Subject: Vacuum lifter for loading laser cutters

Hello,

We supply loading stations for laser cutters. We need a hanging vacuum lifter with which one operator can take steel, stainless and aluminium sheet off a stack and lay it on the cutting table. We expect to buy about 200 a year. It should be a middle-priced product.

The rated load is 500 kg, carried level. Sheets run from 2,000 x 1,000 to 3,000 x 1,500 mm, and changing between sizes must need no tools. Our jib trolley has no hoist, so the lifter must raise itself: 1,250 mm of stroke at about 100 mm/s. The trolley ends in a pivoting eye with an M27 x 2 male shank and a 6 mm keyway. The jib allows 150 kg for the lifter. Fully raised, it may take up to 2.2 m from the sheet to the top of its hanging thread.

The jib has compressed air at 0.6 to 0.8 MPa and no electricity. The shop is indoors and dusty, the sheets are often oily, and a station makes about 200 lifts a day.

The operator must hold and steer the lifter from outside the long edge of the widest sheet. Turning it by 90 degrees either way should take less than 100 N at the hands.

Safety matters most. At the lowest vacuum you allow, the grip must hold twice the rated load, and below that the operator must hear a warning. If the air fails or a hose bursts, the sheet must stay gripped and stay up, and we must still be able to set it down. Release must take both hands and work only once the sheet has landed.

At the end of a shift we lower the lifter to the floor, still on its jib. Its suction faces should then stay at least 100 mm clear of the dirt.

Regards

The designer's answer:

**What the sheet and the jib demand**

1. **Loads.** The sheet weighs 500 x 9.81 = 4.9 kN. I allow 120 kg for the lifter, so the hanger carries 620 x 9.81 = 6.1 kN. About 15 kg of that stays with the jib, so some 105 kg (1.0 kN) rises with the sheet.

**Raising without a hoist**

2. **An air cylinder built into the lifter.** An air chain hoist would need less headroom, but a cylinder's pressure also tells whether the load has landed, and the release needs that signal. The rod points up and hangs from the jib. Barrel, frame and controls travel together, so only the supply hose has to follow. The rod works in tension.

3. **Bore 160 mm, rod 36 mm.** The ring area is π/4 x (160² - 36²) = 19,088 mm², so 6.1 kN needs 0.32 MPa. A 125 mm bore would need 0.54 MPa, which leaves 0.06 MPa for all losses at the lowest supply.

4. **Pull limited to 8.0 kN.** A locked regulator at 0.42 MPa gives 0.42 x 19,088 = 8.0 kN. At a full 0.8 MPa the cylinder would pull 15.3 kN and could tear the cups off a sheet that is caught. On top of its preload, the M20 bolt in the piston sees at most 8,000 / 245 = 33 MPa.

5. **Speed.** At 100 mm/s the chamber takes 115 l/min, or about 600 l/min of free air at 5.2 bar absolute. The regulator passes 800.

6. **Turning on the rod.** The piston turns in its seals, so no slewing bearing is needed. At each end of the stroke it meets a PTFE-lined thrust washer. Empty and fully raised, 7.0 kN x 38 mm x 0.2 friction = 53 N m. With an estimated 20 N m for the seals, that is about 90 N at the grips.

**Holding the sheet**

7. **Six cups of 230 mm.** I count only the area inside the 194 mm heel of the rubber, at 60 kPa: 1.77 kN a cup, 10.6 kN in all, 2.2 times the load. Four such cups would reach 1.4 times. The rings are NBR because the sheets are oily.

8. **Sprung stems.** Rigid stems could leave the sheet on three cups, at 1.64 kN each against 1.77 kN of grip. Each stem therefore has two opposed springs, together 49 N/mm. The rated 817 N sinks it 17 mm; a sleeve stops it at 20 mm. Each cup hangs from a ball and tilts 10 degrees.

9. **Springs for every lift.** The upper spring carries about 940 N at the rated load, or 900 MPa at the inside of its 4.5 mm wire. Hence DH wire, shot peened and preset.

**One beam, three arms**

10. **The beam is also the vacuum reserve.** A ladder frame would need two slides and two clamps per arm, and a separate tank. One 80 x 80 x 4 tube, 2,130 mm long, carries the arms and holds 11 litres. An end arm puts 1.64 kN at 1,047 mm. At the saddle pad's edge, 146 mm out, that makes 1.47 kN m and 53 MPa in S355. This overhang bends 1.7 mm, little beside the stems' 17.

11. **Slides set by hand.** End arms stand 640 to 1,000 mm from the centre. End cups stand 235 to 345 mm from the beam and middle cups 265 to 345, so the front stem clears the console. Star knobs clamp them and screw heads stop them. With the arms in, all six cups fit on a 2,000 x 1,000 sheet.

12. **Parking legs.** Four pinned legs drop 240 mm and put their feet 128 mm below the cups. They stand only 160 mm apart across the beam, which keeps them between the cups but makes a narrow base.

**Controls on air alone**

13. **Grips 810 mm in front of the beam.** Their tube clears the edge of a centred 1,500 mm sheet by 47 mm. The button boxes hang just inside the grips, so the two release buttons are 300 mm apart between centres, or 279 mm clear. ISO 13851 asks for 260 mm clear; with boxes and grips 58 mm closer together only 221 would be left, which one large hand may span. A collar stands 7.5 mm above each release button, and an elbow of 25 mm radius sinks 5.8 mm into its 32 mm mouth.

14. **Staying up and coming down.** A pilot-operated check valve screws straight into the upper cap, so a burst lift hose cannot drop the load. A 2 litre reservoir opens it for lowering after the supply is lost.

15. **Grip and warning.** An ejector empties the beam through a non-return valve. Short of 60 kPa with the grip on, a pneumatic switch sounds a whistle and blocks raising.

16. **Release.** Two buttons, one in each box, work in series with a lock that opens below 0.04 MPa in the lift chamber. That pressure lifts 0.04 x 19,088 = 760 N, less than the frame's own 1.0 kN, so the frame cannot jump. The sheet is then down, unless the stroke has run out first and the piston itself carries the load. A vent valve then lets air into the cups.

**Making 200 a year**

- Beam, arms, legs and sleeves: sawn, drilled S355 tube. Sleeves leave 1 mm a side.
- Console, button boxes and plates: laser-cut and bent where needed, with no tooling to pay for.
- Cup plates: 1,200 a year justify a gravity die in A356; seats are machined.
- Sealing rings: compression moulded.
- Cylinder: honed aluminium tube, chromed rod bar, milled caps, turned piston and gland.
- Tie rods: drawn bar with rolled threads.
- Bought: valves, regulators, ejector, reservoir, gauge, buttons, seals, knobs and fittings.

**Hoses**

- Six 14 mm vacuum hoses, each with slack for its cup's slide and stem. Every cup has a small shut-off valve.
- A 10 mm line and two 4 mm lines run down the cylinder into the console.
- Four-core pilot bundles link the button boxes to the console.

**Order of assembly and service**

1. Weld and coat the beam, carriages, saddle, console and handle.
2. Build the cups and holders. Fit them to the arms with legs and springs.
3. Slide the middle arm onto the beam, screw in hose tails and inner stops, then add end arms and outer stops.
4. Build the cylinder on the saddle with its tie rods. Clamp the saddle to the beam with four U-bolts.
5. Pipe the valves on their backplate at the bench, then fit it into the console.
6. Bolt on reservoir, handle and console. Run the hoses, close the covers and lock the coupling.
7. Test vacuum, whistle, both locks, air loss and proof load.

For service, six screws free the console's front, and every valve on the backplate unscrews from that side.

**Check against the brief**

- 500 kg, level: the beam's strength is met, 53 MPa against S355's yield of 355; arms, welds and U-bolts have to be calculated, fatigue included; the proof load, and how level it hangs with the console in front, are to be tested.
- Sheet sizes, changed without tools: met; the droop of thin large sheets is to be tested.
- Stroke 1,250 mm: met at the rod. The lowest 60 mm are kept for landing, the stems' 17 mm among them, so a full load rises at most 1,190 mm. The buyer must say whether that is enough; if not, barrel, rod and tie rods grow by 60 mm, for which the 2.2 m has room.
- 100 mm/s: to be tested.
- Trolley shank: met, M27 x 2 with a dog-point screw in the keyway.
- 150 kg: 120 kg estimated; to be weighed.
- 2.2 m: met, 1,910 mm empty and 1,927 loaded.
- Air only: met.
- Grip of twice the load: met at 60 kPa, 2.2 times. Twice takes 55.3 kPa, so the switch must warn again before a falling vacuum gets there; its tolerance and hysteresis have to be specified.
- Warning, and holding and lowering without air: provided; holding time and reserve to be tested, and whether the 85 dB whistle is heard above the shop's noise. Two gaps stay open. After a loss at 0.6 MPa the reservoir sounds the whistle for only 2 l x 3 bar / 10 l/min = 36 s; it must be enlarged until the warning outlasts the grip. And one tube both starts the ejector and feeds the whistle, so its burst stops both: the whistle needs its own feed from the reserve, shut only while the grip is off.
- Burst hose: with an air hose, the load stays up or sinks slowly. Setting it down is missed in two cases: if any tube that feeds the holding valve's pilot bursts, it cannot be lowered, and with a burst lift hose it comes down unthrottled. Grip is missed for a vacuum hose, which would empty beam and cups. The upper cap needs a one-way throttle under the holding valve and a slow hand bleed worked from the grips. Each vacuum hose needs a flow-stop valve where it starts, proved with 500 kg at 60 kPa and a corner cup's hose cut. Each of these valves needs a vacuum switch on its cup side for whistle and raise lock, as a shut valve would hide a lost cup from the present switch. The fixed vacuum lines must be metal pipe, and the one from the beam needs a union, as its ends push in from opposite sides. Only the gauge's line stays flexible, so that the console's front still comes off. It sits behind a 0.3 mm restrictor: if it bursts with the supply lost, the beam's 11 litres lose about 6 kPa a minute, and from 60 kPa it takes some five minutes to reach the 28 kPa at which the rated sheet falls.
- Two-handed release: spacing met, 279 mm clear where ISO 13851 asks for 260; that the collars keep an elbow off is to be tested.
- Release only once landed: missed at the bottom of the stroke, where the piston rests on its cap and the lift chamber empties with the sheet still hanging. The fitting instructions therefore have the jib set so that every sheet lands at least 60 mm before that: 30 mm for the limit valve named below, about 20 mm for the stems and 10 mm to spare. Missed too if the lock's sensing tube bursts, as the lock then reads no pressure. The lock must sit in the upper cap itself, on the piston's side of the new throttle and with no sensing tube. A limit valve there must block release over the last 30 mm of stroke, as the cushion, which starts about 19 mm from the end, can carry the sheet while the lock reads no pressure.
- Hands outside the sheet: met, the grips clear it by 47 mm with the sheet centred.
- Turning: 90 degrees met; the supply hose ends it after about one turn. The 90 N is to be tested.
- 100 mm floor clearance: met, 128 mm less about 10 mm of play in pins and slides.
- 200 lifts a day: spring life to be tested.
- Dust and oil: rod wiper, vacuum filter and NBR rings are fitted; to be tested.
- Cost: not costed.

Weak spots: the legs serve only while the jib holds the lifter; unhooked, it must rest on its cups. One of the console's two notice plates, still blank in the model, must forbid unhooking it on its legs, where it topples easily. A light sheet can cling for about a second after release if the frame is snatched up. An air timer must keep raising blocked until the cups are vented; its delay has to be tested.

Still to be worked out are the larger reservoir, the ports and tubes for throttle, bleed, lock and limit valve in the upper cap, the flow at which the flow-stop valves shut, and the circuits of their switches, of the whistle's own feed and of the timer. The model that follows has none of these yet, nor the metal pipe. All of them hold up its release.

design.py (build123d, millimetres) builds the pieces and their assembly, and ends with product, the parts list, where each made piece names the folder of its shop programs. Its other words: bodies: what moves as one, the first standing still; joins: how the copies of a body hold; joints: a tree, each at 0 in the pose drawn; stops: copies that meet at the end of a range; springs: their two ends; cables: drawn only; order: each copy with the way it comes from, and how far; show: about six seconds of the product at work; stands: false if it is held, hung or bolted down; mounted: what a wall, door or bench holds; carries: the load of its use; yearly: how many are made in a year; spec: the ratings, loads, sizes and flows of such a product; drives: what moves each axis; tools: tool points with their payload. Part 1 of 4:

FILE: design.py
"""Pneumatic six-cup vacuum sheet lifter, safe working load 500 kg."""
import math
from collections import namedtuple

from build123d import *


# ---------------------------------------------------------------- threads and holes
Thread = namedtuple("Thread", "d pitch")
M4, M5, M6, M8, M10 = Thread(4, 0.7), Thread(5, 0.8), Thread(6, 1), Thread(8, 1.25), Thread(10, 1.5)
M16, M20 = Thread(16, 2), Thread(20, 2.5)
M12_FINE, M16_FINE, M20_FINE, M22_FINE = Thread(12, 1), Thread(16, 1.5), Thread(20, 1.5), Thread(22, 1)
M27_FINE, M50_FINE = Thread(27, 2), Thread(50, 1)
G18, G14, G38, G12 = Thread(9.73, 0.907), Thread(13.16, 1.337), Thread(16.66, 1.337), Thread(20.96, 1.814)  # ISO 228 G1/8, G1/4, G3/8 and G1/2
TAP_DRILL = {M4: 3.3, M5: 4.2, M6: 5, M8: 6.8, M16: 14, M20: 17.5, M12_FINE: 11, M20_FINE: 18.5, M27_FINE: 25, G14: 11.8, G12: 19}
CLEARANCE = {M4: 4.5, M5: 5.5, M6: 6.6, M8: 9, M10: 11, M16: 17.5, M20: 21}
CLINCH = {M4: (5.4, 7.9, 2), M5: (6.4, 8.7, 2), M6: (8.7, 11, 4)}  # hole, body, height
WELD_NUT = {M8: (10.5, 14, 6.5), M10: (12.5, 17, 8)}  # DIN 929: hole, across flats, height
RIVET_NUT_D, RIVET_NUT_HEAD, RIVET_NUT_L, RIVET_NUT_THREAD = 9, (10, 0.5), 12, 7  # M6, small head, as set
X, Y, Z = Vector(1, 0, 0), Vector(0, 1, 0), Vector(0, 0, 1)
Drilling = namedtuple("Drilling", "at along d depth thread thread_depth mouth", defaults=(None, 0, 0))


def tapped(at, along, thread, length, depth):
    return Drilling(at, along, TAP_DRILL[thread], depth, thread, length)


def tapped_through(at, along, thread, wall):
    return tapped(at, along, thread, wall + 2 * thread.pitch, wall + 4 * thread.pitch)


# ---------------------------------------------------------------- frame; heights are from the cups' lips
STROKE = 1250
BEAM, BEAM_WALL, BEAM_R, BEAM_L = 80, 4, 8, 2130
END_PLATE_T, END_PLATE_PLAY, BEAM_DRAIN_Z = 5, 0.3, -25
BOSS_HOLE, BOSS_MOUTH, BOSS_D, BOSS_HEAD, PORT_BOSS_L, STOP_BOSS_L = 20, 24, 19.8, 23, 12, 20
SLIDER, SLIDER_L = 90, 80
SLEEVE, SLEEVE_WALL, SLEEVE_R = 60, 4, 8
CROSS_SLEEVE_L, SHORT_SLEEVE_L = 220, 60
ARM, ARM_WALL, ARM_R, ARM_L = 50, 2.5, 5, 800
ARM_X, ARM_X_LEAST = 1000, 640
ARM_Z = 170
BEAM_Z = ARM_Z + (SLEEVE + SLIDER) / 2
BEAM_STOP_HEAD, ARM_STOP_HEAD = 13, 10
TAIL_XS = (468, 568)  # hose tails of the front and of the rear end cups
REAR_PORT_X = 175  # feed and rear middle cup
OUTER_STOP_X = ARM_X + (SLIDER_L + BEAM_STOP_HEAD) / 2
INNER_STOP_X = ARM_X_LEAST - (SLIDER_L + BEAM_STOP_HEAD) / 2  # on the rear face
CUP_Y, CUP_Y_MOST = 335, 345
END_CUP_Y_LEAST, MIDDLE_CUP_Y_LEAST = 235, 265  # the end cups stay clear of the dropped legs
HOLDER_REACH = (SHORT_SLEEVE_L + ARM_STOP_HEAD) / 2
LEG_Y, LEG_BELOW, LEG_ABOVE, LEG_DROP = 80, 50, 305, 240
LEG_STOP_Z = LEG_DROP + HOLDER_REACH
PIN_D, PIN_HOLE, PIN_L, PIN_RING, PIN_RING_TURN = 10, 11, 70, 30, 35
DROP_HOLE = 13  # the pin finds it while the dropped leg hangs askew on its stop screw
TUBE_CAP_T, TUBE_CAP_PLUG, TUBE_CAP_PRESS, LEG_FOOT_T = 5, 12, 0.08, 8  # the plugs' ribs, 1 mm oversize, are drawn as squeezed
BEAM_KNOB, ARM_KNOB = (M10, 20, 50, 32), (M8, 16, 32, 20)  # DIN 6336: thread, stud, star, height

# ---------------------------------------------------------------- saddle
PLATE_T = 12
SADDLE_Z = BEAM_Z + BEAM / 2 + PLATE_T
DECK_Z = SADDLE_Z + PLATE_T
SADDLE_X, SADDLE_Y, SADDLE_FRONT, SADDLE_REAR, SADDLE_WINDOW, SADDLE_R = 190, 62, 100, 92, 120, 10
SADDLE_TAIL = 170  # carries the air reservoir
RESERVOIR_D, RESERVOIR_L, RESERVOIR_R, RESERVOIR_Y, RESERVOIR_Z = 110, 250, 30, 150, 90
RESERVOIR_FOOT, RESERVOIR_FOOT_X, RESERVOIR_PORT_X, RESERVOIR_PORT_Z = (24, 36), 60, 90, 152
PAD_X, PAD_L, PAD_W = 100, 46, 64  # the saddle bridges the middle slider
U_BOLT_XS, U_BOLT_Y, U_BOLT_WIRE, U_BOLT_R, U_BOLT_TOP, U_BOLT_THREAD = (107, 139), 45.5, 9, 13.5, 82, 30
POST, POST_T, POST_L, POST_HOLE_X, POST_HOLE_ZS = 30, 3, 270, 17, (60, 210)

# ---------------------------------------------------------------- lift cylinder, 160 bore, foot pattern to ISO 15552
BORE, BARREL_WALL, ROD_D = 160, 4, 36  # the rod's bar comes ground to f7 and hard chromed
CAP, CAP_T, CAP_R, TIE_PITCH = 180, 42, 12, 140
SPIGOT_D, SPIGOT_H, LEAD_IN = 159.8, 12, 1
# Lead-ins, as depth under the round face and distance from the end: a 45 degree chamfer that starts clear of the free O-rings and lips, then a flat cone.
BARREL_LEAD, ROD_LEAD = ((1.2, 0), (0.7, 0.5), (0, 2.4)), ((0.7, 0), (0.45, 0.25), (0, 1.9))  # too long for the lathe, so ground
THRUST_WASHER = (62, 90, 2)  # ISO 6525; the piston stops and swivels on it at each end of the stroke
RECESS_D, RECESS_DEPTH = THRUST_WASHER[1] + 0.2, 1
BARREL_RING, BARREL_GROOVE_D, BARREL_GROOVE_W, BARREL_GROOVE_Z = (154, 3.5), 154.4, 4.8, 4.4
CHAMBER_D, CHAMBER_DEPTH = 52, 44
CUSHION_GROOVE_D, CUSHION_GROOVE_W, CUSHION_GROOVE_Z = 60, 4.8, 3
PORT_Z, PORT_THREAD = -CAP_T / 2, 16
NEEDLE_BORE_D, NEEDLE_BORE, NEEDLE_THREAD, NEEDLE_SEAT_D, BYPASS_D, BYPASS_R, NEEDLE_SUNK = 9, 36, 15, 5, 3, 59, 2
NEEDLE_SIDES = (Y, -Y)  # both needles face the rear
NEEDLE_SHUT, KEEPER_X, KEEPER_WASHER = 4, 11.5, (5.3, 15, 1.2)  # ISO 7093; it laps the needle's head, which meets it while the O-ring still seals
NEEDLE_HEAD, NEEDLE_LAND_D, NEEDLE_LAND, NEEDLE_L, NEEDLE_TAPER = 10, 8.8, 26, 38, (6.5, 4)
NEEDLE_RING, NEEDLE_GROOVE_D, NEEDLE_GROOVE_W, NEEDLE_GROOVE_Z, NEEDLE_SLOT = (6, 1.5), 6.5, 2, 22, (1.5, 2)
PISTON_D, PISTON_H, HUB_D, HUB_H, HUB_LEAD = 159, 48, 50, 28, (1.5, 5)
SEAL_GROOVE_D, SEAL_GROOVE_W, SEAL_LAND = 146, 8, 4
BAND_GROOVE_D, BAND_W, BAND_T = 156.9, 15, 1.5
ROD_SEAT_D, ROD_SEAT_Z, BOLT_SEAT_Z, BOLT_POCKET_D, PISTON_BOLT_L, LOCK_WASHER = 36.05, 32, -2, 33, 70, (21.4, 30.7, 3.4)
PISTON_RING, PISTON_GROOVE_D, PISTON_GROOVE_W, PISTON_GROOVE_Z = (35, 2.5), 40, 3.4, 39
ROD_L, ROD_THREAD, ROD_HOLE = 1390, 40, 50
STUD_L, RUN_OUT, ROD_END_L, RELIEF_W, RELIEF_DEPTH = 36, 3, 67, 4, 1.5  # the rod's end is screwed in
COLLAR_D, COLLAR_H, COLLAR_AF, FLATS_H = 33, 22, 30, 16  # the gland's bush and lips pass it without touching
COUPLING_AF, COUPLING_L, COUPLING_GRIP, LOCK_NUT_H = 41, 60, 28, 13.5  # ISO 4395 M27 x 2, for the pivoting eye of the jib's trolley
KEYWAY_L, KEYWAY_W, KEYWAY_FLOOR, DOG_SCREW_L, DOG = 16, 6, 10, 12, (5.5, 4)  # ISO 4028 M8; the eye's shank has the same keyway
GLAND_D, GLAND_SHOULDER, NOSE_D, GLAND_H = 90, 40, 54, 60
PILOT_D, PILOT_H, PILOT_PLAY, PILOT_SEAT = 60, 10, 0.1, 11
GLAND_RING, GLAND_GROOVE_D, GLAND_GROOVE_W, GLAND_GROOVE_Z = (55, 2.5), 56, 3.4, -6
GLAND_PCD, GLAND_SCREW_L, GLAND_SCREW_SEAT, GLAND_POCKET_D = 75, 45, 33, 11
GLAND_BUSH_D, GLAND_BUSH_L, GLAND_BUSH_PRESS, GLAND_THROAT = 42, 40, 0.08, 37
GLAND_BUSH_BORE = 36.1  # pressing closes it to 36.05, on a rod of 35.96
ROD_SEAL_GROOVE, WIPER_GROOVE = (46, 34, 8), (44, 53, 5)  # diameter, level, width
WIPER_MOUTH, WIPER_H = 41.5, 8  # ISO 6195 type A: the lip stands out of the gland
TIE_WIRE, TIE_L, TIE_THREAD, TIE_BELOW = 15, 1462, 42, 22
BARREL_Z = DECK_Z + CAP_T
THRUST_Z = SPIGOT_H - RECESS_DEPTH
PISTON_STOP = THRUST_Z + THRUST_WASHER[2]
BARREL_L = STROKE + PISTON_H + 2 * PISTON_STOP
HEAD_Z = BARREL_Z + BARREL_L
GLAND_Z = HEAD_Z + CAP_T
PISTON_Z = BARREL_Z + PISTON_STOP
ROD_TOP_Z = PISTON_Z + ROD_SEAT_Z + ROD_L
COLLAR_Z = ROD_TOP_Z + LOCK_WASHER[2]
COUPLING_Z = COLLAR_Z + COLLAR_H + ROD_END_L - COUPLING_GRIP
CHECK_OUT, CHECK_DROP, CHECK_PILOT_Y = 15, 40, 18  # the holding valve's three tube sockets

# ---------------------------------------------------------------- cup and suspension
CUP_D, RING_TOP_D, RING_H, RING_BAND_Z, RING_LIP, RING_HEEL = 230, 198, 34, 22, 3, (97, 9)
LUG_L, LUG_W, LUG_H, LUG_TURN = 16, 5, 3, 35
PLATE_Z, FLOOR_Z, RIM_Z, RIM_IN_D, RIM_D, UNDER_RIM_D = 13, 19, 31, 160, 184, 180
RIM_GROOVE_D, RIM_GROOVE_Z, RIM_GROOVE_W, BEAD_SQUEEZE = 170, 19, 7, 0.7
CUP_HUB_D, CUP_HUB_Z, DRAFT, CAST_R = 52, 52, 3, 2
RIBS, RIB_T, RIB_HIGH, RIB_LOW = 4, 6, 50, 27
CUP_PORT_R, CUP_BOSS_D, CUP_BOSS_Z = 58, 26, 25
BALL_D, BALL_Z, SOCKET_D, SOCKET_PLAY, BALL_FLAT, NECK_D, NECK_H = 24.8, 48, 25, 0.2, 12, 16, 20
RETAINER_D, RETAINER_T, RETAINER_HOLE, RETAINER_PCD, RETAINER_SCREW_L = 54, 8, 20.5, 40, 20
CUP_TILT, CUP_SWING = 10, 30  # the retainer stops the tilt; the swing has no stop, only the pull of the hose
GUIDE_D, GUIDE_L, GUIDE_BORE, GUIDE_BEAD = 34, 66, 22, (2, 1)
STEM_OFFSET = (SLEEVE + GUIDE_D) / 2
BUSH_L, BUSH_FLANGE_D, BUSH_FLANGE_T, BUSH_PRESS = 20, 32, 4, 0.06
BUSH_NOSE_D, BUSH_NOSE_H = 22.5, 3  # centres the spring
STEM_D, STEM_PLAY, STEM_TOP, STEM_THREAD, STEM_TRAVEL, SHANK_D = 17, 0.15, 330, 48, 20, 20
STEM_SPIGOT_D, STEM_SPIGOT_L, STEM_SPIGOT_PLAY = 12, 20, 0.05  # plain, so that it turns until the pin's holes meet
STEM_PIN, STEM_PIN_DEPTH = (5, 18), 10  # ISO 8752
STEM_KEY, STEM_KEY_DEPTH = 8, 8  # a hexagon key holds the stem while its nuts are turned
GUIDE_LOW = ARM_Z - GUIDE_L / 2 - BUSH_FLANGE_T
GUIDE_HIGH = ARM_Z + GUIDE_L / 2 + BUSH_FLANGE_T
SHOULDER_Z = GUIDE_LOW - BUSH_NOSE_H - STEM_TRAVEL
Spring = namedtuple("Spring", "wire outer coils free fitted")
SPRING_WIRE = "EN 10270-1 DH, 1690 MPa"  # shot peened and preset, as every lift works the springs
# The two springs oppose each other and press over the whole travel. Together they give 49 N/mm, so the cups share the load, and stop at 1.2 times the rating.
UPPER_SPRING = Spring(4.5, 32, 8.5, 105, 82)
LOWER_SPRING = Spring(4.5, 32, 8, 94, GUIDE_LOW - CUP_HUB_Z - RETAINER_T)  # it also levels the cup
RATED_SAG = 17
STOP_SLEEVE_D, STOP_SLEEVE_WALL, STOP_SLEEVE_L = 20, 1, UPPER_SPRING.fitted - BUSH_NOSE_H - STEM_TRAVEL
WASHER_Z = GUIDE_HIGH + UPPER_SPRING.fitted
HOSE_D, HOSE_BORE, TAIL_HEX, TAIL_L, VALVE_BODY, CLIP_W = 14, 10, 8, 38, 18, 8

# ---------------------------------------------------------------- console
SHEET_T, FLANGE, SCREW_EDGE = 1.5, 20, 9
BOX_W, BOX_H, BOX_D, BOX_Z = 290, 300, 140, 298
CREASE, SLOPE = 177, 15
SLOPE_L = (BOX_H - CREASE) / math.cos(math.radians(SLOPE))
COVER_SCREW_XS = (-136, 0, 136)
GAUGE_UP, GAUGE_HOLE, GAUGE_BEZEL, GAUGE_DEPTH, GAUGE_TICKS, GAUGE_SWEEP = 62, 50.5, 54, 26, 11, 270
LABEL_T, LOAD_PLATE, RATING_PLATE, NOTICE_PLATE = 0.8, (202, 65), (94, 68), (80, 56)
LOAD_PLATE_Z, RATING_PLATE_Z, NOTICE_X, NOTICE_UP = 62, 138, 92, 37
RIVET_D, RIVET_HOLE, RIVET_HEAD, RIVET_EDGE = 3, 3.3, (5.25, 1.8), 5
# All that the cover hides is placed by x, by height above the console's floor and by depth from the backplate
BACKPLATE, BACKPLATE_T, BACKPLATE_Z, STANDOFF_D, STANDOFF_L = (272, 254), 4, 150, 7.1, 10
BACKPLATE_Y = -STANDOFF_L - BACKPLATE_T
STANDOFF_XZ = [(-70, 70), (70, 70), (-70, 258), (124, 180)]
MAIN_Z, MAIN_DEPTH = 180, 22  # the line from the shut-off valve to the manifold
REGULATOR_X, REGULATOR = -108, 44
MANIFOLD, MANIFOLD_PORTS, MANIFOLD_SCREWS = (136, 30, 40), [22 + 24 * k for k in range(5)], ((34, 10.5), (106, -10.5))
AIR_MANIFOLD_X, VACUUM_MANIFOLD_X, VACUUM_Z = -35, 18, 40
UNIT_H, SOCKET_H, FITTING_H, UNIT_SCREW_L, MANIFOLD_SCREW_L = 35, 12, 18, 40, 45
Unit = namedtuple("Unit", "x z length width screws ports")  # ports: name, then offset and tube
LIFT_VALVE = Unit(-23, 127, 100, 27, (-44, 32), {"up": (-34, 4), "A": (-20, 10)})
GRIP_VALVE = Unit(65, 215, 80, 18, (-35, 35), {"B": (-25, 4), "set": (-15, 4), "P": (-5, 4), "tee": (5, 4), "A": (15, 4), "reset": (25, 4)})
BLOW_VALVE = Unit(29, 80, 66, 22, (-28, 28), {"A": (-17, 8), "P": (-3, 8), "tee": (9, 4), "pilot": (19, 4)})
EJECTOR = Unit(66, 257, 130, 40, (-50, 5), {"tee": (-20, 4), "on": (-10, 4), "V": (29, 10), "P": (56, 8)})
VACUUM_SWITCH = Unit(-35, 86, 54, 22, (-22, 22), {"sense": (-10, 4), "A": (0, 4), "P": (10, 4)})
RAISE_LOCK = Unit(-61, 153, 46, 16, (-19, 19), {"out": (-10, 4), "in": (0, 4), "pilot": (10, 4)})
RELEASE_LOCK = Unit(107, 100, 46, 16, (-19, 19), {"out": (-10, 4), "sense": (0, 4), "in": (10, 4)})
UNITS = (LIFT_VALVE, GRIP_VALVE, BLOW_VALVE, EJECTOR, VACUUM_SWITCH, RAISE_LOCK, RELEASE_LOCK)
THROTTLE_XS = (-2, 16)
LIFT_REGULATOR_L, LIFT_REGULATOR_IN, LIFT_REGULATOR_KNOB = 44, 14, 33
RESERVE_H, RESERVE_PITCH, WHISTLE_BOSS = 24, 9, 8
VENT_VALVE_D, VENT_VALVE_H, VENT_PORT_Z, VENT_FILTER = 22, 36, 18, (15, 7)  # its flat filter passes over the shell's flange
FILTER_L, FILTER_BOWL_Z, NON_RETURN_L, BOWL_L = 56, 31, 50, 56
FEED_XZ, FEED_BEHIND, LIFT_EXIT = (100, 127), 104, (-80, 62)
GROMMET_HOLE, GROMMET_BORE = 24, 18
VENTS, VENT_D, VENT_PITCH = 6, 16, 36  # in the floor: they let out the exhaust and the whistle's sound
SIGHT_D, WATER_SIGHT_Z, FILTER_SIGHT_DEPTH = 24, 128, 62  # the two bowls are seen through the left side and the floor
DRAIN_Z, DRAIN_DEPTH, DRAIN_HOLE, DRAIN_THREAD = 52, 78, 12.5, 9
BULKHEAD_Z, BULKHEAD_DEPTH, BULKHEAD_HOLE = 122, 92, 16.5
CONDUIT_Z, CONDUIT_DEPTH, CONDUIT_HOLE, CONDUIT_OUT, CONDUIT_BRANCH, CONDUIT_THREAD, CONDUIT_D = 85, 72, 20.5, 22, 28, 11, 14
INLET_HOLE, SHUT_OFF_L, SHUT_OFF_NECK = 17.5, 62, 13

# ---------------------------------------------------------------- handle and button boxes
HANDLE_D, HANDLE_WALL, HANDLE_R, HANDLE_X, HANDLE_Y, HANDLE_H = 25, 3, 50, 220, -810, 260
RAIL_END_Y, STUB_END_Y, CROSS_TUBE_Y, NOTCH_SHORT = 60, -690, -620, 6
RAIL_Z = DECK_Z + PLATE_T + HANDLE_D / 2
FOOT_X, FOOT_W, FOOT_BOLT_X, FOOT_BOLT_Y = 152, 82, 164, 42
POD_X, POD_Y, POD_Z, POD_W, POD_H, POD_D = 150, -790, 364, 44, 210, 90  # one hand can't span the two release buttons
BUTTON_ZS, BUTTON_HOLE, BUTTON_TRAVEL = (40, 106, 172), 22.5, 4  # IEC 60947-5-1 D22
LEGEND, LEGEND_T, BEZEL_D, BEZEL_H, BEZEL_SHANK, MUSHROOM_D = (30, 48), 2, 29, 9, 14, 35
GUARD_D, GUARD_MOUTH, GUARD_H = 36, 32, 8  # the release buttons' collar
PILOT_VALVE, PILOT_PORT_PITCH, PILOT_PORT_UP, PILOT_SOCKET = (30, 32, 36), 9, 10, 9
BRACKET_T, BRACKET_W, BRACKET_Y, BRACKET_TIP, POD_SCREW_ZS = 4, 40, -720, 232, (60, 192)
BRACKET_X = POD_X + POD_W / 2
POD_CONDUIT_Z = BOX_Z + CONDUIT_Z - POD_Z
RIGHT_BUTTON_ZS = BUTTON_ZS[::2]
LAST_IN_LINE = (2, 3, 4)  # the buttons whose supply tee is plugged

# ---------------------------------------------------------------- standard parts
CAP_HEAD = {M4: (7, 3), M6: (10, 5), M8: (13, 6), M20: (30, 17)}  # ISO 4762: head, key
BUTTON_HEAD = {M5: (9.5, 2.75, 3), M6: (10.5, 3.3, 4)}  # ISO 7380: head, height, key
NUT = {M6: (10, 5.2, 7), M10: (16, 8.4, 11.4), M16: (24, 14.8, 19.6)}  # across flats, height, height with insert
WASHER = {M10: (10.5, 20, 2), M16: (17, 30, 3)}  # ISO 7089
COUNTERSUNK_HEAD = 11.2  # ISO 10642 M5

# ---------------------------------------------------------------- hole tables
TIE_XY = [(sx * TIE_PITCH / 2, sy * TIE_PITCH / 2) for sx in (-1, 1) for sy in (-1, 1)]
U_BOLT_X = [s * x for s in (-1, 1) for x in U_BOLT_XS]
FOOT_BOLT_XY = [(sx * FOOT_BOLT_X, sy * FOOT_BOLT_Y) for sx in (-1, 1) for sy in (-1, 1)]
GLAND_XY = [(sx * GLAND_PCD / math.sqrt(8), sy * GLAND_PCD / math.sqrt(8)) for sx in (-1, 1) for sy in (-1, 1)]
RETAINER_XY = [(RETAINER_PCD / 2 * a, RETAINER_PCD / 2 * b) for a, b in ((1, 0), (0, 1), (-1, 0), (0, -1))]
BEAM_HOLES = [Drilling(at, along, BOSS_HOLE, 2 * BEAM_WALL, mouth=BOSS_MOUTH) for at, along in (
    *(((s * x, 0, BEAM / 2), -Z) for s in (-1, 1) for x in TAIL_XS),
    *(((s * REAR_PORT_X, BEAM / 2, 0), -Y) for s in (-1, 1)),
    *(((s * OUTER_STOP_X, 0, BEAM / 2), -Z) for s in (-1, 1)),
    *(((s * INNER_STOP_X, BEAM / 2, 0), -Y) for s in (-1, 1)))]
PORT_BOSS_HOLE, STOP_BOSS_HOLE = tapped_through((0, 0, 0), -Z, G14, PORT_BOSS_L), tapped((0, 0, 0), -Z, M8, 12, 15)
BEAM_DRAIN = tapped_through((0, BEAM_DRAIN_Z, 0), Z, G14, END_PLATE_T)
SLIDER_HOLES = [Drilling((0, -SLIDER / 2, 0), Y, WELD_NUT[M10][0], 2 * SLEEVE_WALL)]
CROSS_SLEEVE_HOLES = [Drilling((-SLEEVE / 2, s * LEG_Y, 0), X, WELD_NUT[M8][0], 2 * SLEEVE_WALL) for s in (-1, 1)]
HOLDER_HOLES = [Drilling((-SLEEVE / 2, 0, 0), X, WELD_NUT[M8][0], 2 * SLEEVE_WALL)]
LEG_SLEEVE_HOLES = [Drilling((0, -SLEEVE / 2, 0), Y, PIN_HOLE, SLEEVE + 2)]
LEG_HOLES = [*(Drilling((0, -ARM / 2, z), Y, d, ARM + 2) for z, d in ((0, PIN_HOLE), (LEG_DROP, DROP_HOLE))), Drilling((0, -ARM / 2, LEG_STOP_Z), Y, RIVET_NUT_D, 2 * ARM_WALL)]
POST_HOLES = [Drilling((POST_HOLE_X, 0, z), Y, CLEARANCE[M6], POST_T + 2) for z in POST_HOLE_ZS]
RESERVOIR_HOLES = [tapped((s * RESERVOIR_FOOT_X, 0, 0), Z, M8, 16, 20) for s in (-1, 1)]
SADDLE_HOLES = [*(tapped_through((x, y, PLATE_T), -Z, thread, PLATE_T) for thread, places in ((M8, FOOT_BOLT_XY), (M16, TIE_XY)) for x, y in places),
                *(Drilling((s * RESERVOIR_FOOT_X, RESERVOIR_Y, PLATE_T), -Z, CLEARANCE[M8], PLATE_T + 2) for s in (-1, 1))]
GLAND_SEAT_HOLES = [tapped((x, y, -CAP_T), Z, M6, 14, 18) for x, y in GLAND_XY]
ROD_HOLES = [tapped((0, 0, 0), Z, M20, ROD_THREAD, ROD_HOLE), tapped((0, 0, ROD_L), -Z, M20_FINE, ROD_THREAD, ROD_HOLE)]
COUPLING_HOLES = [tapped_through((0, COUPLING_AF / 2, z), -Y, M8, (COUPLING_AF - M27_FINE.d) / 2) for z in (COUPLING_GRIP / 2, COUPLING_L - COUPLING_GRIP / 2)]
DRILL_POINT = math.radians(59)
SOCKET = Drilling((0, 0, CUP_HUB_Z), -Z, SOCKET_D, CUP_HUB_Z - BALL_Z + SOCKET_PLAY + BALL_D / 2 / math.sin(DRILL_POINT) - SOCKET_D / 2 / math.tan(DRILL_POINT))
CUP_SCREW_HOLES = [tapped((x, y, CUP_HUB_Z), -Z, M5, 14, 17) for x, y in RETAINER_XY]
CUP_PORTS = [tapped_through((s * CUP_PORT_R, 0, CUP_BOSS_Z), -Z, G14, CUP_BOSS_Z - PLATE_Z) for s in (1, -1)]  # hose, and plugged spare
RETAINER_HOLES = [Drilling((x, y, RETAINER_T), -Z, CLEARANCE[M5], RETAINER_T + 2, mouth=COUNTERSUNK_HEAD) for x, y in RETAINER_XY]
BALL_END_HOLE = Drilling((0, 0, SHOULDER_Z - BALL_Z), -Z, STEM_SPIGOT_D - 0.2, STEM_SPIGOT_L + 3, mouth=STEM_SPIGOT_D + LEAD_IN)
STEM_KEY_HOLE = Drilling((0, 0, STEM_TOP - SHOULDER_Z), -Z, STEM_KEY, STEM_KEY_DEPTH + 3)
MANIFOLD_HOLES = [
    tapped((0, 0, MAIN_DEPTH), X, G14, 12, MANIFOLD_PORTS[-1]),
    *(tapped((x, 0, MANIFOLD[2]), -Z, G14, 11, MANIFOLD[2] - MAIN_DEPTH - 1) for x in MANIFOLD_PORTS),
    *(Drilling((x, y, MANIFOLD[2]), -Z, CLEARANCE[M4], MANIFOLD[2] + 2) for x, y in MANIFOLD_SCREWS)]
REGULATOR_SCREWS = [(-15, -15), (15, 15)]
UNIT_SCREW_XZ = [(u.x + x, u.z) for u in UNITS for x in u.screws] + [(REGULATOR_X + x, MAIN_Z + z) for x, z in REGULATOR_SCREWS]
MANIFOLD_SCREW_XZ = [(AIR_MANIFOLD_X + x, MAIN_Z + z) for x, z in MANIFOLD_SCREWS] + [(VACUUM_MANIFOLD_X - x, VACUUM_Z - z) for x, z in MANIFOLD_SCREWS]
BACKPLATE_HOLES = [tapped_through((x, z, 0), -Z, M4, BACKPLATE_T) for x, z in UNIT_SCREW_XZ + MANIFOLD_SCREW_XZ]
POST_SCREW_XZ = [(s * (BOX_W / 2 - POST_HOLE_X), DECK_Z + z - BOX_Z) for s in (-1, 1) for z in POST_HOLE_ZS]
FOOT_HOLES = [Drilling((FOOT_BOLT_X - FOOT_X, s * FOOT_BOLT_Y, PLATE_T), -Z, CLEARANCE[M8], PLATE_T + 2) for s in (-1, 1)]
HANDLE_HOLES = [Drilling((0, BRACKET_Y, -HANDLE_D / 2), Z, CLEARANCE[M6], HANDLE_D + 2), Drilling((0, BRACKET_Y, HANDLE_H + HANDLE_D / 2), -Z, CLEARANCE[M6], HANDLE_D + 2)]
RIVET_XY = [(sx * (RATING_PLATE[0] / 2 - RIVET_EDGE), sy * (RATING_PLATE[1] / 2 - RIVET_EDGE)) for sx in (-1, 1) for sy in (-1, 1)]


def cap_holes(side):
    """The port; thread, seal bore and seat of the cushion needle on the given side; the hole for its keeper's screw."""
    mouth, wall = tuple(side * CAP / 2 + Z * PORT_Z), (CAP - CHAMBER_D) / 2
    return [tapped((-CAP / 2, 0, PORT_Z), X, G12, PORT_THREAD, wall + 4), tapped(mouth, -side, M12_FINE, NEEDLE_THREAD, NEEDLE_THREAD + 2),
            Drilling(mouth, -side, NEEDLE_BORE_D, NEEDLE_BORE), Drilling(mouth, -side, NEEDLE_SEAT_D, wall + 2), tapped(tuple(X * KEEPER_X + mouth), -side, M5, 12, 15)]


def bypass(side):
    """The way from the barrel to the cushion needle."""
    return Drilling(tuple(side * BYPASS_R + Z * SPIGOT_H), -Z, BYPASS_D, SPIGOT_H - PORT_Z)


def pin_hole(across, shoulder):
    """For the stem's pin; stem and ball end are both jigged from the shoulder on which they meet."""
    return Drilling((across / 2, 0, shoulder - STEM_PIN_DEPTH), -X, STEM_PIN[0], across + 2)


def arm_holes(least):
    """For the rivet nuts of the holders' stop screws: outer ones on top, inner ones underneath."""
    return [*(Drilling((0, s * (CUP_Y_MOST + HOLDER_REACH), ARM / 2), -Z, RIVET_NUT_D, 2 * ARM_WALL) for s in (-1, 1)),
            *(Drilling((0, s * (least - HOLDER_REACH), -ARM / 2), Z, RIVET_NUT_D, 2 * ARM_WALL) for s in (-1, 1))]


# ---------------------------------------------------------------- mid-lines of the folded sheets
def on_slope(up, out):
    """y and z on the console's leaning face, up from the crease and out from the shell."""
    a = math.radians(SLOPE)
    return -BOX_D + up * math.sin(a) - out * math.cos(a), CREASE + up * math.cos(a) + out * math.sin(a)


MID = SHEET_T / 2
SHELL_LINE = [(MID - BOX_D, FLANGE), (MID - BOX_D, MID), (-MID, MID), (-MID, BOX_H - MID),
              on_slope(SLOPE_L - MID * math.tan(math.radians(45 - SLOPE / 2)), -MID), on_slope(SLOPE_L - FLANGE, -MID)]
COVER_LINE = [(-BOX_D - MID, 0), on_slope(-MID * math.tan(math.radians(SLOPE / 2)), MID), on_slope(SLOPE_L, MID)]
POD_LINE = [(POD_D - MID, FLANGE), (POD_D - MID, MID), (MID, MID), (MID, POD_H - MID), (POD_D - MID, POD_H - MID), (POD_D - MID, POD_H - FLANGE)]
BRACKET_LOW, BRACKET_HIGH = -(HANDLE_D + BRACKET_T) / 2, HANDLE_H + (HANDLE_D + BRACKET_T) / 2
BRACKET_LINE = [(BRACKET_TIP - BRACKET_X, BRACKET_LOW), (BRACKET_T / 2, BRACKET_LOW), (BRACKET_T / 2, BRACKET_HIGH), (BRACKET_TIP - BRACKET_X, BRACKET_HIGH)]
FRONT_FACE = Plane((0, -BOX_D - SHEET_T, 0), X, -Y)
SLOPE_FACE = Plane((0, *on_slope(0, SHEET_T)), X, (0, -math.cos(math.radians(SLOPE)), math.sin(math.radians(SLOPE))))
COVER_SCREWS = [FRONT_FACE.location * Pos(x, SCREW_EDGE) for x in COVER_SCREW_XS] + [SLOPE_FACE.location * Pos(x, SLOPE_L - SCREW_EDGE) for x in COVER_SCREW_XS]
RATING_FACE = FRONT_FACE.location * Pos(0, RATING_PLATE_Z)
POD_COVER_ZS = (SCREW_EDGE, POD_H - SCREW_EDGE)

# ---------------------------------------------------------------- features that many pieces share
UP, DOWN = (Align.CENTER, Align.CENTER, Align.MIN), (Align.CENTER, Align.CENTER, Align.MAX)
CUT = Mode.SUBTRACT


def half_section(*points):
    """The section of a round piece, as radius and height."""
    with BuildSketch(Plane.XZ) as section:
        Polygon(*points, align=None)
    return section.sketch


def square_tube(plane, size, wall, radius):
    with BuildSketch(plane) as section:
        RectangleRounded(size, size, radius)
        RectangleRounded(size - 2 * wall, size - 2 * wall, radius - wall, mode=CUT)
    return section.sketch


def folded(line, thickness):
    """The section of a sheet that is bent, with an inner radius of one thickness, at each corner of its mid-line."""
    with BuildSketch(Plane.YZ) as section:
        with BuildLine():
            FilletPolyline(*line, radius=1.5 * thickness)
        trace(line_width=thickness)
    return section.sketch


def boss(at, along, d, length, mode=Mode.ADD):
    with Locations(Plane(at, z_dir=along)):
        Cylinder(d / 2, length, align=UP, mode=mode)


def groove(inner, outer, z, width):
    revolve(half_section((inner / 2, z), (outer / 2, z), (outer / 2, z + width), (inner / 2, z + width)), mode=CUT)


def hexagon(z, flats, height, mode=Mode.ADD):
    with BuildSketch(Plane.XY.offset(z)) as section:
        RegularPolygon(flats / 2, 6, major_radius=False)
    extrude(section.sketch, height, mode=mode)


def nut_blank(flats, height):
    """A hexagon on z = 0 with its corners chamfered at 30 degrees."""
    hexagon(0, flats, height)
    drop = 0.1 * flats * math.tan(math.radians(30))
    revolve(half_section((0, 0), (flats / 2, 0), (0.6 * flats, drop), (0.6 * flats, height - drop), (flats / 2, height), (0, height)), mode=Mode.INTERSECT)


def drill(holes):
    for hole in holes:
        r, point = hole.d / 2, hole.d / 2 / math.tan(DRILL_POINT)
        mouth = [(r, 0)]
        if hole.thread:
            mouth = [(hole.thread.d / 2, 0), (hole.thread.d / 2, hole.thread_depth), (r, hole.thread_depth)]
        elif hole.mouth:
            mouth = [(hole.mouth / 2, 0), (r, hole.mouth / 2 - r)]
        plane = Plane(hole.at, z_dir=hole.along)
        revolve(plane.location * half_section((0, 0), *mouth, (r, hole.depth), (0, hole.depth + point)), Axis(hole.at, hole.along), mode=CUT)


def tube_socket(at, along, tube, length):
    """A push-in socket with its release collar."""
    at, along = Vector(at), Vector(along)
    boss(at, along, tube + 4.5, length - 2)
    boss(at, along, tube + 3, length)
    boss(at + along * length, -along, tube + 0.2, length - 3, CUT)


def barb(z, length):
    """A hose tail for hose of 10 bore."""
    teeth = [p for k in (3, 2, 1) for p in ((4.6, z + length - 6 * k), (5.3, z + length - 6 * k))]
    revolve(half_section((0, z), (4.6, z), *teeth, (4.4, z + length), (0, z + length)))


# ================================================================ frame
def make_beam():
    """Main beam, which is also the vacuum manifold and reserve."""
    with BuildPart() as beam:
        extrude(square_tube(Plane.YZ, BEAM, BEAM_WALL, BEAM_R), BEAM_L / 2, both=True)
        drill(BEAM_HOLES)
    return beam.part


def make_port_boss(length=PORT_BOSS_L, hole=PORT_BOSS_HOLE):
    """Its cone seats it in the beam's wall; it is welded all round and ground flush, so that the sliders pass."""
    head, body, mouth = BOSS_HEAD / 2, BOSS_D / 2, BOSS_MOUTH / 2
    with BuildPart() as plug:
        revolve(half_section((0, 0), (head, 0), (head, head - mouth), (body, body - mouth), (body, -length), (0, -length)))
        drill([hole])
    return plug.part


def make_stop_boss():
    """Its thread is blind, so no air passes the stop screw."""
    return make_port_boss(STOP_BOSS_L, STOP_BOSS_HOLE)


def make_beam_end_plate():
    """Its plug lets out water and scale, and lets in a borescope and the cavity wax."""
    size = BEAM - 2 * BEAM_WALL - END_PLATE_PLAY
    with BuildPart() as plate:
        with BuildSketch():
            RectangleRounded(size, size, BEAM_R - BEAM_WALL)
        extrude(amount=END_PLATE_T)
        drill([BEAM_DRAIN])
    return plate.part


def make_beam_slider():
    with BuildPart() as slider:
        extrude(square_tube(Plane.YZ, SLIDER, SLEEVE_WALL, SLEEVE_R), SLIDER_L / 2, both=True)
        drill(SLIDER_HOLES)
    return slider.part


def make_cross_sleeve():
    with BuildPart() as sleeve:
        extrude(square_tube(Plane.XZ, SLEEVE, SLEEVE_WALL, SLEEVE_R), CROSS_SLEEVE_L / 2, both=True)
        drill(CROSS_SLEEVE_HOLES)
    return sleeve.part


def make_leg_sleeve():
    with BuildPart() as sleeve:
        extrude(square_tube(Plane.XY, SLEEVE, SLEEVE_WALL, SLEEVE_R), SHORT_SLEEVE_L / 2, both=True)
        drill(LEG_SLEEVE_HOLES)
    return sleeve.part


def make_holder_sleeve():
    with BuildPart() as sleeve:
        extrude(square_tube(Plane.XZ, SLEEVE, SLEEVE_WALL, SLEEVE_R), SHORT_SLEEVE_L / 2, both=True)
        drill(HOLDER_HOLES)
    return sleeve.part


def make_end_arm(least=END_CUP_Y_LEAST):
    with BuildPart() as arm:
        extrude(square_tube(Plane.XZ, ARM, ARM_WALL, ARM_R), ARM_L / 2, both=True)
        drill(arm_holes(least))
    return arm.part


def make_middle_arm():
    """Its inner stops keep the front stem clear of the console."""
    return make_end_arm(MIDDLE_CUP_Y_LEAST)


def make_leg():
    with BuildPart() as leg:
        extrude(square_tube(Plane.XY.offset(-LEG_BELOW), ARM, ARM_WALL, ARM_R), LEG_BELOW + LEG_ABOVE)
        drill(LEG_HOLES)
    return leg.part


def make_saddle():
    side = [(BOX_W / 2 + SADDLE_R, -SADDLE_FRONT), (SADDLE_X, -SADDLE_Y), (SADDLE_X, SADDLE_Y), (2 * SADDLE_REAR - SADDLE_Y, SADDLE_Y), (SADDLE_REAR, SADDLE_REAR), (SADDLE_REAR, SADDLE_TAIL)]
    with BuildPart() as saddle:
        with BuildSketch() as outline:
            Polygon(*side, *((-x, y) for x, y in reversed(side)), align=None)
            fillet(outline.vertices(), SADDLE_R)
            Circle(SADDLE_WINDOW / 2, mode=CUT)
            with Locations([(x, s * U_BOLT_Y) for x in U_BOLT_X for s in (-1, 1)]):
                Circle(PLATE_T / 2, mode=CUT)
        extrude(amount=PLATE_T)
        drill(SADDLE_HOLES)
    return saddle.part


def make_saddle_pad():
    with BuildPart() as pad:
        with BuildSketch():
            RectangleRounded(PAD_L, PAD_W, 3)
        extrude(amount=PLATE_T)
    return pad.part


def make_console_post():
    with BuildPart() as post:
        with BuildSketch():
            Polygon((0, 0), (POST, 0), (POST, POST_T), (POST_T, POST_T), (POST_T, POST), (0, POST), align=None)
        extrude(amount=POST_L)
        drill(POST_HOLES)
    return post.part


def make_u_bolt():
    low = -(BEAM + U_BOLT_WIRE) / 2
    with BuildPart() as bolt:
        with BuildLine(Plane.YZ) as path:
            FilletPolyline((-U_BOLT_Y, U_BOLT_TOP), (-U_BOLT_Y, low), (U_BOLT_Y, low), (U_BOLT_Y, U_BOLT_TOP), radius=U_BOLT_R)
        with BuildSketch(Plane((0, -U_BOLT_Y, U_BOLT_TOP))):
            Circle(U_BOLT_WIRE / 2)
        sweep(path=path.line)
        for s in (-1, 1):
            boss((0, s * U_BOLT_Y, U_BOLT_TOP), -Z, M10.d, U_BOLT_THREAD)
    return bolt.part


# ================================================================ lift cylinder
def make_barrel():
    r = BORE / 2
    with BuildPart() as barrel:
        revolve(half_section((r + BARREL_WALL, BARREL_L), (r + BARREL_WALL, 0), *((r + d, z) for d, z in BARREL_LEAD), *((r + d, BARREL_L - z) for d, z in reversed(BARREL_LEAD))))
    return barrel.part


def cap_body(chamber_depth, side):
    """What both caps have. The barrel seats on z = 0."""
    with BuildSketch() as outline:
        RectangleRounded(CAP, CAP, CAP_R)
        with Locations(TIE_XY):
            Circle(CLEARANCE[M16] / 2, mode=CUT)
    extrude(outline.sketch, -CAP_T)
    r, c = SPIGOT_D / 2, CHAMBER_D / 2
    revolve(half_section((0, 0), (r, 0), (r, SPIGOT_H - LEAD_IN), (r - LEAD_IN, SPIGOT_H), (0, SPIGOT_H)))
    revolve(half_section((0, SPIGOT_H - chamber_depth), (c, SPIGOT_H - chamber_depth), (c, THRUST_Z - LEAD_IN), (c + LEAD_IN, THRUST_Z), (0, THRUST_Z)), mode=CUT)
    groove(0, RECESS_D, THRUST_Z, RECESS_DEPTH)
    groove(BARREL_GROOVE_D, BORE, BARREL_GROOVE_Z, BARREL_GROOVE_W)
    groove(0, CUSHION_GROOVE_D, CUSHION_GROOVE_Z, CUSHION_GROOVE_W)
    drill([*cap_holes(side), bypass(side)])


def make_bottom_cap():
    with BuildPart() as cap:
        cap_body(CHAMBER_DEPTH, NEEDLE_SIDES[0])
    return cap.part


def make_top_cap():
    r = PILOT_D / 2
    with BuildPart() as cap:
        cap_body(SPIGOT_H + CAP_T, NEEDLE_SIDES[1])
        revolve(half_section((0, -CAP_T), (r + LEAD_IN, -CAP_T), (r, LEAD_IN - CAP_T), (r, PILOT_SEAT - CAP_T), (0, PILOT_SEAT - CAP_T)), mode=CUT)
        drill(GLAND_SEAT_HOLES)
    return cap.part


def make_gland():
    """The nose on the top cap: it carries the rod's bush, lip seal and wiper."""
    pilot, seat, throat, mouth = (PILOT_D - PILOT_PLAY) / 2, GLAND_BUSH_D / 2, GLAND_THROAT / 2, WIPER_MOUTH / 2
    with BuildPart() as gland:
        revolve(half_section(
            (seat + LEAD_IN, -PILOT_H), (pilot - LEAD_IN, -PILOT_H), (pilot, LEAD_IN - PILOT_H), (pilot, 0), (GLAND_D / 2, 0), (GLAND_D / 2, GLAND_SHOULDER - LEAD_IN),
            (GLAND_D / 2 - LEAD_IN, GLAND_SHOULDER), (NOSE_D / 2, GLAND_SHOULDER), (NOSE_D / 2, GLAND_H - LEAD_IN), (NOSE_D / 2 - LEAD_IN, GLAND_H),
            (mouth + LEAD_IN / 2, GLAND_H), (mouth, GLAND_H - LEAD_IN / 2), (mouth, WIPER_GROOVE[1]), (throat, WIPER_GROOVE[1]),
            (throat, GLAND_BUSH_L - PILOT_H), (seat, GLAND_BUSH_L - PILOT_H), (seat, LEAD_IN - PILOT_H)))
        groove(GLAND_GROOVE_D, PILOT_D, GLAND_GROOVE_Z, GLAND_GROOVE_W)
        groove(0, *ROD_SEAL_GROOVE)
        groove(0, *WIPER_GROOVE)
        for x, y in GLAND_XY:
            boss((x, y, 0), Z, CLEARANCE[M6], GLAND_H, CUT)
            boss((x, y, GLAND_SCREW_SEAT), Z, GLAND_POCKET_D, GLAND_H, CUT)
    return gland.part


def make_gland_bush():
    with BuildPart() as bush:
        Cylinder((GLAND_BUSH_D + GLAND_BUSH_PRESS) / 2, GLAND_BUSH_L, align=UP)
        Hole(GLAND_BUSH_BORE / 2)
        chamfer(bush.edges().filter_by(GeomType.CIRCLE), LEAD_IN / 2)
    return bush.part


def make_piston():
    r, hub, seat, (lead_r, lead_z), top = PISTON_D / 2, HUB_D / 2, ROD_SEAT_D / 2, HUB_LEAD, PISTON_H + HUB_H
    with BuildPart() as piston:
        revolve(half_section(
            (BOLT_POCKET_D / 2, -HUB_H), (hub - lead_r, -HUB_H), (hub, lead_z - HUB_H), (hub, 0), (r - LEAD_IN, 0), (r, LEAD_IN),
            (r, PISTON_H - LEAD_IN), (r - LEAD_IN, PISTON_H), (hub, PISTON_H), (hub, top - lead_z), (hub - lead_r, top),
            (seat + LEAD_IN, top), (seat, top - LEAD_IN), (seat, ROD_SEAT_Z), (CLEARANCE[M20] / 2, ROD_SEAT_Z),
            (CLEARANCE[M20] / 2, BOLT_SEAT_Z), (BOLT_POCKET_D / 2, BOLT_SEAT_Z)))
        for z in (SEAL_LAND, PISTON_H - SEAL_LAND - SEAL_GROOVE_W):
            groove(SEAL_GROOVE_D, BORE, z, SEAL_GROOVE_W)
        groove(BAND_GROOVE_D, BORE, (PISTON_H - BAND_W) / 2, BAND_W)
        groove(0, PISTON_GROOVE_D, PISTON_GROOVE_Z, PISTON_GROOVE_W)
    return piston.part


def make_piston_rod():
    r = ROD_D / 2
    with BuildPart() as rod:
        revolve(half_section((0, ROD_L), (0, 0), *((r - d, z) for d, z in ROD_LEAD), *((r - d, ROD_L - z) for d, z in reversed(ROD_LEAD))))
        drill(ROD_HOLES)
    return rod.part


def make_rod_end():
    """Screwed into the rod on a wedge-lock washer; its collar has the spanner flats, and its thread the keyway that locks the coupling."""
    stud, collar, male, top = M20_FINE.d / 2, COLLAR_D / 2, M27_FINE.d / 2, COLLAR_H + ROD_END_L
    with BuildPart() as end:
        revolve(half_section(
            (0, -STUD_L), (stud - RELIEF_DEPTH, -STUD_L), (stud, RELIEF_DEPTH - STUD_L), (stud, 0), (collar, 0), (collar, COLLAR_H - LEAD_IN),
            (collar - LEAD_IN, COLLAR_H), (male, COLLAR_H), (male, top - RELIEF_DEPTH), (male - RELIEF_DEPTH, top), (0, top)))
        groove(M27_FINE.d - 2 * RELIEF_DEPTH, COLLAR_D, COLLAR_H, RELIEF_W)
        with Locations([(s * COLLAR_AF, 0, COLLAR_H) for s in (-1, 1)]):
            Box(COLLAR_AF, COLLAR_D, FLATS_H, align=DOWN, mode=CUT)
        with BuildSketch(Plane.YZ.offset(KEYWAY_FLOOR)), Locations((0, top - COUPLING_GRIP / 2)):
            SlotOverall(KEYWAY_L, KEYWAY_W, rotation=90)
        extrude(amount=male, mode=CUT)
    return end.part


def make_coupling():
    with BuildPart() as coupling:
        nut_blank(COUPLING_AF, COUPLING_L)
        Hole(M27_FINE.d / 2)
        chamfer(coupling.edges().filter_by(GeomType.CIRCLE).sort_by(SortBy.RADIUS)[:2], LEAD_IN / 2)
        drill(COUPLING_HOLES)
    return coupling.part


def make_tie_rod():
    with BuildPart() as rod:
        Cylinder(TIE_WIRE / 2, TIE_L, align=UP)
        boss((0, 0, 0), Z, M16.d, TIE_THREAD)
        boss((0, 0, TIE_L), -Z, M16.d, TIE_THREAD)
    return rod.part


def make_cushion_needle():
    head, land, (root, tip), (slot_w, slot_h) = M12_FINE.d / 2, NEEDLE_LAND_D / 2, NEEDLE_TAPER, NEEDLE_SLOT
    with BuildPart() as needle:
        revolve(half_section((0, 0), (head, 0), (head, head - land - NEEDLE_HEAD), (land, -NEEDLE_HEAD), (land, -NEEDLE_LAND),
                             (root / 2, -NEEDLE_LAND), (tip / 2, -NEEDLE_L), (0, -NEEDLE_L)))
        groove(NEEDLE_GROOVE_D, M12_FINE.d, -NEEDLE_GROOVE_Z - NEEDLE_GROOVE_W / 2, NEEDLE_GROOVE_W)
        Box(2 * M12_FINE.d, slot_w, slot_h, align=DOWN, mode=CUT)
    return needle.part


def make_lip_seal(inner, outer, width, squeeze_in, squeeze_out):
    """A U-cup on z = 0, open upward; its lips are drawn free, wider than the room that they seal."""
    a, b = inner / 2, outer / 2
    lip = (b - a) / 4
    with BuildPart() as seal:
        revolve(half_section((a, 0), (b, 0), (b + squeeze_out, width), (b + squeeze_out - lip, width), ((a + b) / 2, width / 2), (a - squeeze_in + lip, width), (a - squeeze_in, width)))
    return seal.part

def make_rod_wiper():
    """Its foot snaps into the groove and its lip scrapes the rod above the gland; both are drawn free."""
    rod, foot, neck, width = ROD_D / 2, WIPER_GROOVE[0] / 2 + 0.3, WIPER_MOUTH / 2 - 0.2, WIPER_GROOVE[2] - 0.2
    with BuildPart() as wiper:
        revolve(half_section((rod + 0.5, 0), (foot, 0), (foot, width), (neck, width), (rod + 0.5, WIPER_H), (rod - 0.5, WIPER_H), (rod + 0.5, width)))
    return wiper.part


def make_wear_band():
    with BuildPart() as band:
        Cylinder(BAND_GROOVE_D / 2 + BAND_T, BAND_W - 0.4)
        Hole(BAND_GROOVE_D / 2)
        with Locations((BORE / 2, 0, 0)):
            Box(10, 3, BAND_W, mode=CUT)
    return band.part


def make_holding_valve():
    """Pilot-operated check valve, banjo type: it shuts the load's air in until the pilot opens it. The third socket reports that air's pressure."""
    with BuildPart() as valve:
        boss((0, 0, 0), -Z, G12.d, 12)
        hexagon(0, 24, 4)
        boss((0, 0, 4), Z, 28, 22)
        boss((0, 0, CHECK_OUT), -Y, 19, CHECK_DROP - SOCKET_H)
        tube_socket((0, SOCKET_H - CHECK_DROP, CHECK_OUT), -Y, 10, SOCKET_H)
        for s in (-1, 1):
            boss((0, 0, CHECK_OUT + 6), X * s, 9, CHECK_PILOT_Y + 4.5)
            tube_socket((s * CHECK_PILOT_Y, 0, CHECK_OUT + 6), -Y, 4, CHECK_DROP - SOCKET_H)
        boss((0, 0, -12), Z, 12, 20, CUT)
    return valve.part


def make_breather():
    with BuildPart() as breather:
        boss((0, 0, 0), -Z, G12.d, 11)
        hexagon(0, 24, 4)
        boss((0, 0, 4), Z, 20, 2)
        boss((0, 0, -11), Z, 14, 15, CUT)
    return breather.part


# ================================================================ cups and their suspension
def make_stem_guide():
    width, depth = GUIDE_BEAD
    with BuildPart() as guide:
        Cylinder(GUIDE_D / 2, GUIDE_L)
        Hole(GUIDE_BORE / 2)
        chamfer(guide.edges().filter_by(GeomType.CIRCLE), LEAD_IN / 2)
        groove(GUIDE_D - 2 * depth, GUIDE_D + 1, -width / 2, width)
    return guide.part


def make_stem_bush():
    bore, seat, flange, nose, c = STEM_D / 2, (GUIDE_BORE + BUSH_PRESS) / 2, BUSH_FLANGE_D / 2, BUSH_NOSE_D / 2, LEAD_IN / 2
    top = BUSH_FLANGE_T + BUSH_NOSE_H
    with BuildPart() as bush:
        revolve(half_section((bore + c, -BUSH_L), (seat - c, -BUSH_L), (seat, c - BUSH_L), (seat, 0), (flange, 0), (flange, BUSH_FLANGE_T - c), (flange - c, BUSH_FLANGE_T),
                             (nose, BUSH_FLANGE_T), (nose, top - c), (nose - c, top), (bore + c, top), (bore, top - c), (bore, c - BUSH_L)))
    return bush.part


def make_stem():
    spigot, r, male, top = (STEM_SPIGOT_D - STEM_SPIGOT_PLAY) / 2, (STEM_D - STEM_PLAY) / 2, M16.d / 2, STEM_TOP - SHOULDER_Z
    with BuildPart() as stem:
        revolve(half_section((0, -STEM_SPIGOT_L), (spigot - LEAD_IN, -STEM_SPIGOT_L), (spigot, LEAD_IN - STEM_SPIGOT_L), (spigot, 0), (r, 0), (r, top - STEM_THREAD - LEAD_IN),
                             (male, top - STEM_THREAD), (male, top - RELIEF_DEPTH), (male - RELIEF_DEPTH, top), (0, top)))
        drill([pin_hole(STEM_SPIGOT_D, 0), STEM_KEY_HOLE])
        hexagon(top - STEM_KEY_DEPTH, STEM_KEY, STEM_KEY_DEPTH, CUT)
    return stem.part


def make_ball_end():
    """Its shoulder is the stem's upper stop."""
    r, neck, shank, top = BALL_D / 2, NECK_D / 2, SHANK_D / 2, SHOULDER_Z - BALL_Z
    pole, nape = (math.sqrt(r * r - BALL_FLAT ** 2), -BALL_FLAT), (neck, math.sqrt(r * r - neck * neck))
    with BuildPart() as end:
        with BuildSketch(Plane.XZ):
            with BuildLine():
                ThreePointArc(pole, (r, 0), nape)
                Polyline(nape, (neck, NECK_H), (shank, NECK_H + 2 * (shank - neck)), (shank, top), (0, top), (0, -BALL_FLAT), pole)
            make_face()
        revolve()
        drill([BALL_END_HOLE, pin_hole(SHANK_D, top)])
        boss((0, 0, top), -Z, STEM_SPIGOT_D, BALL_END_HOLE.depth - 1, CUT)
    return end.part


def make_ball_retainer():
    r, hole, seat, centre = RETAINER_D / 2, RETAINER_HOLE / 2, SOCKET_D / 2, BALL_Z - CUP_HUB_Z
    with BuildPart() as retainer:
        revolve(half_section((hole, 0), (r, 0), (r, RETAINER_T - LEAD_IN / 2), (r - LEAD_IN / 2, RETAINER_T), (hole, RETAINER_T)))
        with Locations((0, 0, centre)):
            Sphere(seat, mode=CUT)
        drill(RETAINER_HOLES)
    return retainer.part


def cup_plate_body(stock=0):
    """The ribbed dish with hub and port bosses; with stock, as it is cast."""
    lean = math.tan(math.radians(DRAFT))
    low, top, rim = PLATE_Z - stock, CUP_HUB_Z + stock, RIM_D / 2 + stock
    hub, dish = CUP_HUB_D / 2, RIM_IN_D / 2
    with BuildSketch(Plane.XZ) as section:
        Polygon((0, low), (rim + lean * (RIM_Z - low) * bool(stock), low), (rim, RIM_Z), (dish, RIM_Z), (dish - lean * (RIM_Z - FLOOR_Z), FLOOR_Z),
                (hub + lean * (CUP_HUB_Z - FLOOR_Z), FLOOR_Z), (hub - lean * stock, top), (0, top), align=None)
    revolve(section.sketch)
    for k in range(RIBS):
        across = Plane.YZ.rotated((0, 0, (k + 0.5) * 360 / RIBS))
        ends = []
        for x, z in ((hub - 2, RIB_HIGH), (dish + 1, RIB_LOW)):
            root = RIB_T / 2 + lean * (z - FLOOR_Z + 1)
            with BuildSketch(across.offset(x)) as end:
                Polygon((-root, FLOOR_Z - 1), (root, FLOOR_Z - 1), (RIB_T / 2, z), (-RIB_T / 2, z), align=None)
            ends.append(end.sketch)
        loft(ends, ruled=True)
    with Locations([(s * CUP_PORT_R, 0, FLOOR_Z) for s in (-1, 1)]):
        Cone(CUP_BOSS_D / 2 + lean * (CUP_BOSS_Z - FLOOR_Z), CUP_BOSS_D / 2, CUP_BOSS_Z - FLOOR_Z, align=UP)
    fillet([edge for edge in edges() if abs(edge.bounding_box().min.Z - FLOOR_Z) < 0.01], CAST_R)


def make_cup_plate():
    with BuildPart() as plate:
        cup_plate_body()
        groove(RIM_GROOVE_D, CUP_D, RIM_GROOVE_Z, RIM_GROOVE_W)
        groove(UNDER_RIM_D, CUP_D, PLATE_Z, RIM_GROOVE_Z - PLATE_Z)
        drill([SOCKET, *CUP_PORTS, *CUP_SCREW_HOLES])
    return plate.part


def make_sealing_ring():
    """Its bead is stretched into the plate's groove and squeezed by a sixth; under vacuum the lip flattens and the heel bears on the sheet."""
    lip, band, (heel_r, heel_z) = CUP_D / 2, RING_TOP_D / 2, RING_HEEL
    bead, bead_low, bead_top = RIM_GROOVE_D / 2 - BEAD_SQUEEZE, RIM_GROOVE_Z - BEAD_SQUEEZE, RIM_GROOVE_Z + RIM_GROOVE_W + BEAD_SQUEEZE
    with BuildPart() as ring:
        revolve(half_section(
            (lip - RING_LIP, 0), (lip, 0), (lip, RING_LIP), (band, RING_BAND_Z), (band, RING_H - 1), (band - 1, RING_H), (RIM_D / 2, RING_H), (RIM_D / 2, bead_top),
            (bead, bead_top), (bead, bead_low), (UNDER_RIM_D / 2, bead_low), (UNDER_RIM_D / 2, heel_z), (heel_r, heel_z), (heel_r + 3, heel_z + 2)))
        with BuildSketch(Plane.XY.offset(RING_H)), Locations(((RIM_D / 2 + band - 1) / 2, 0)):
            RectangleRounded(LUG_W, LUG_L, 2)
        extrude(amount=LUG_H, taper=DRAFT)
    return ring.part
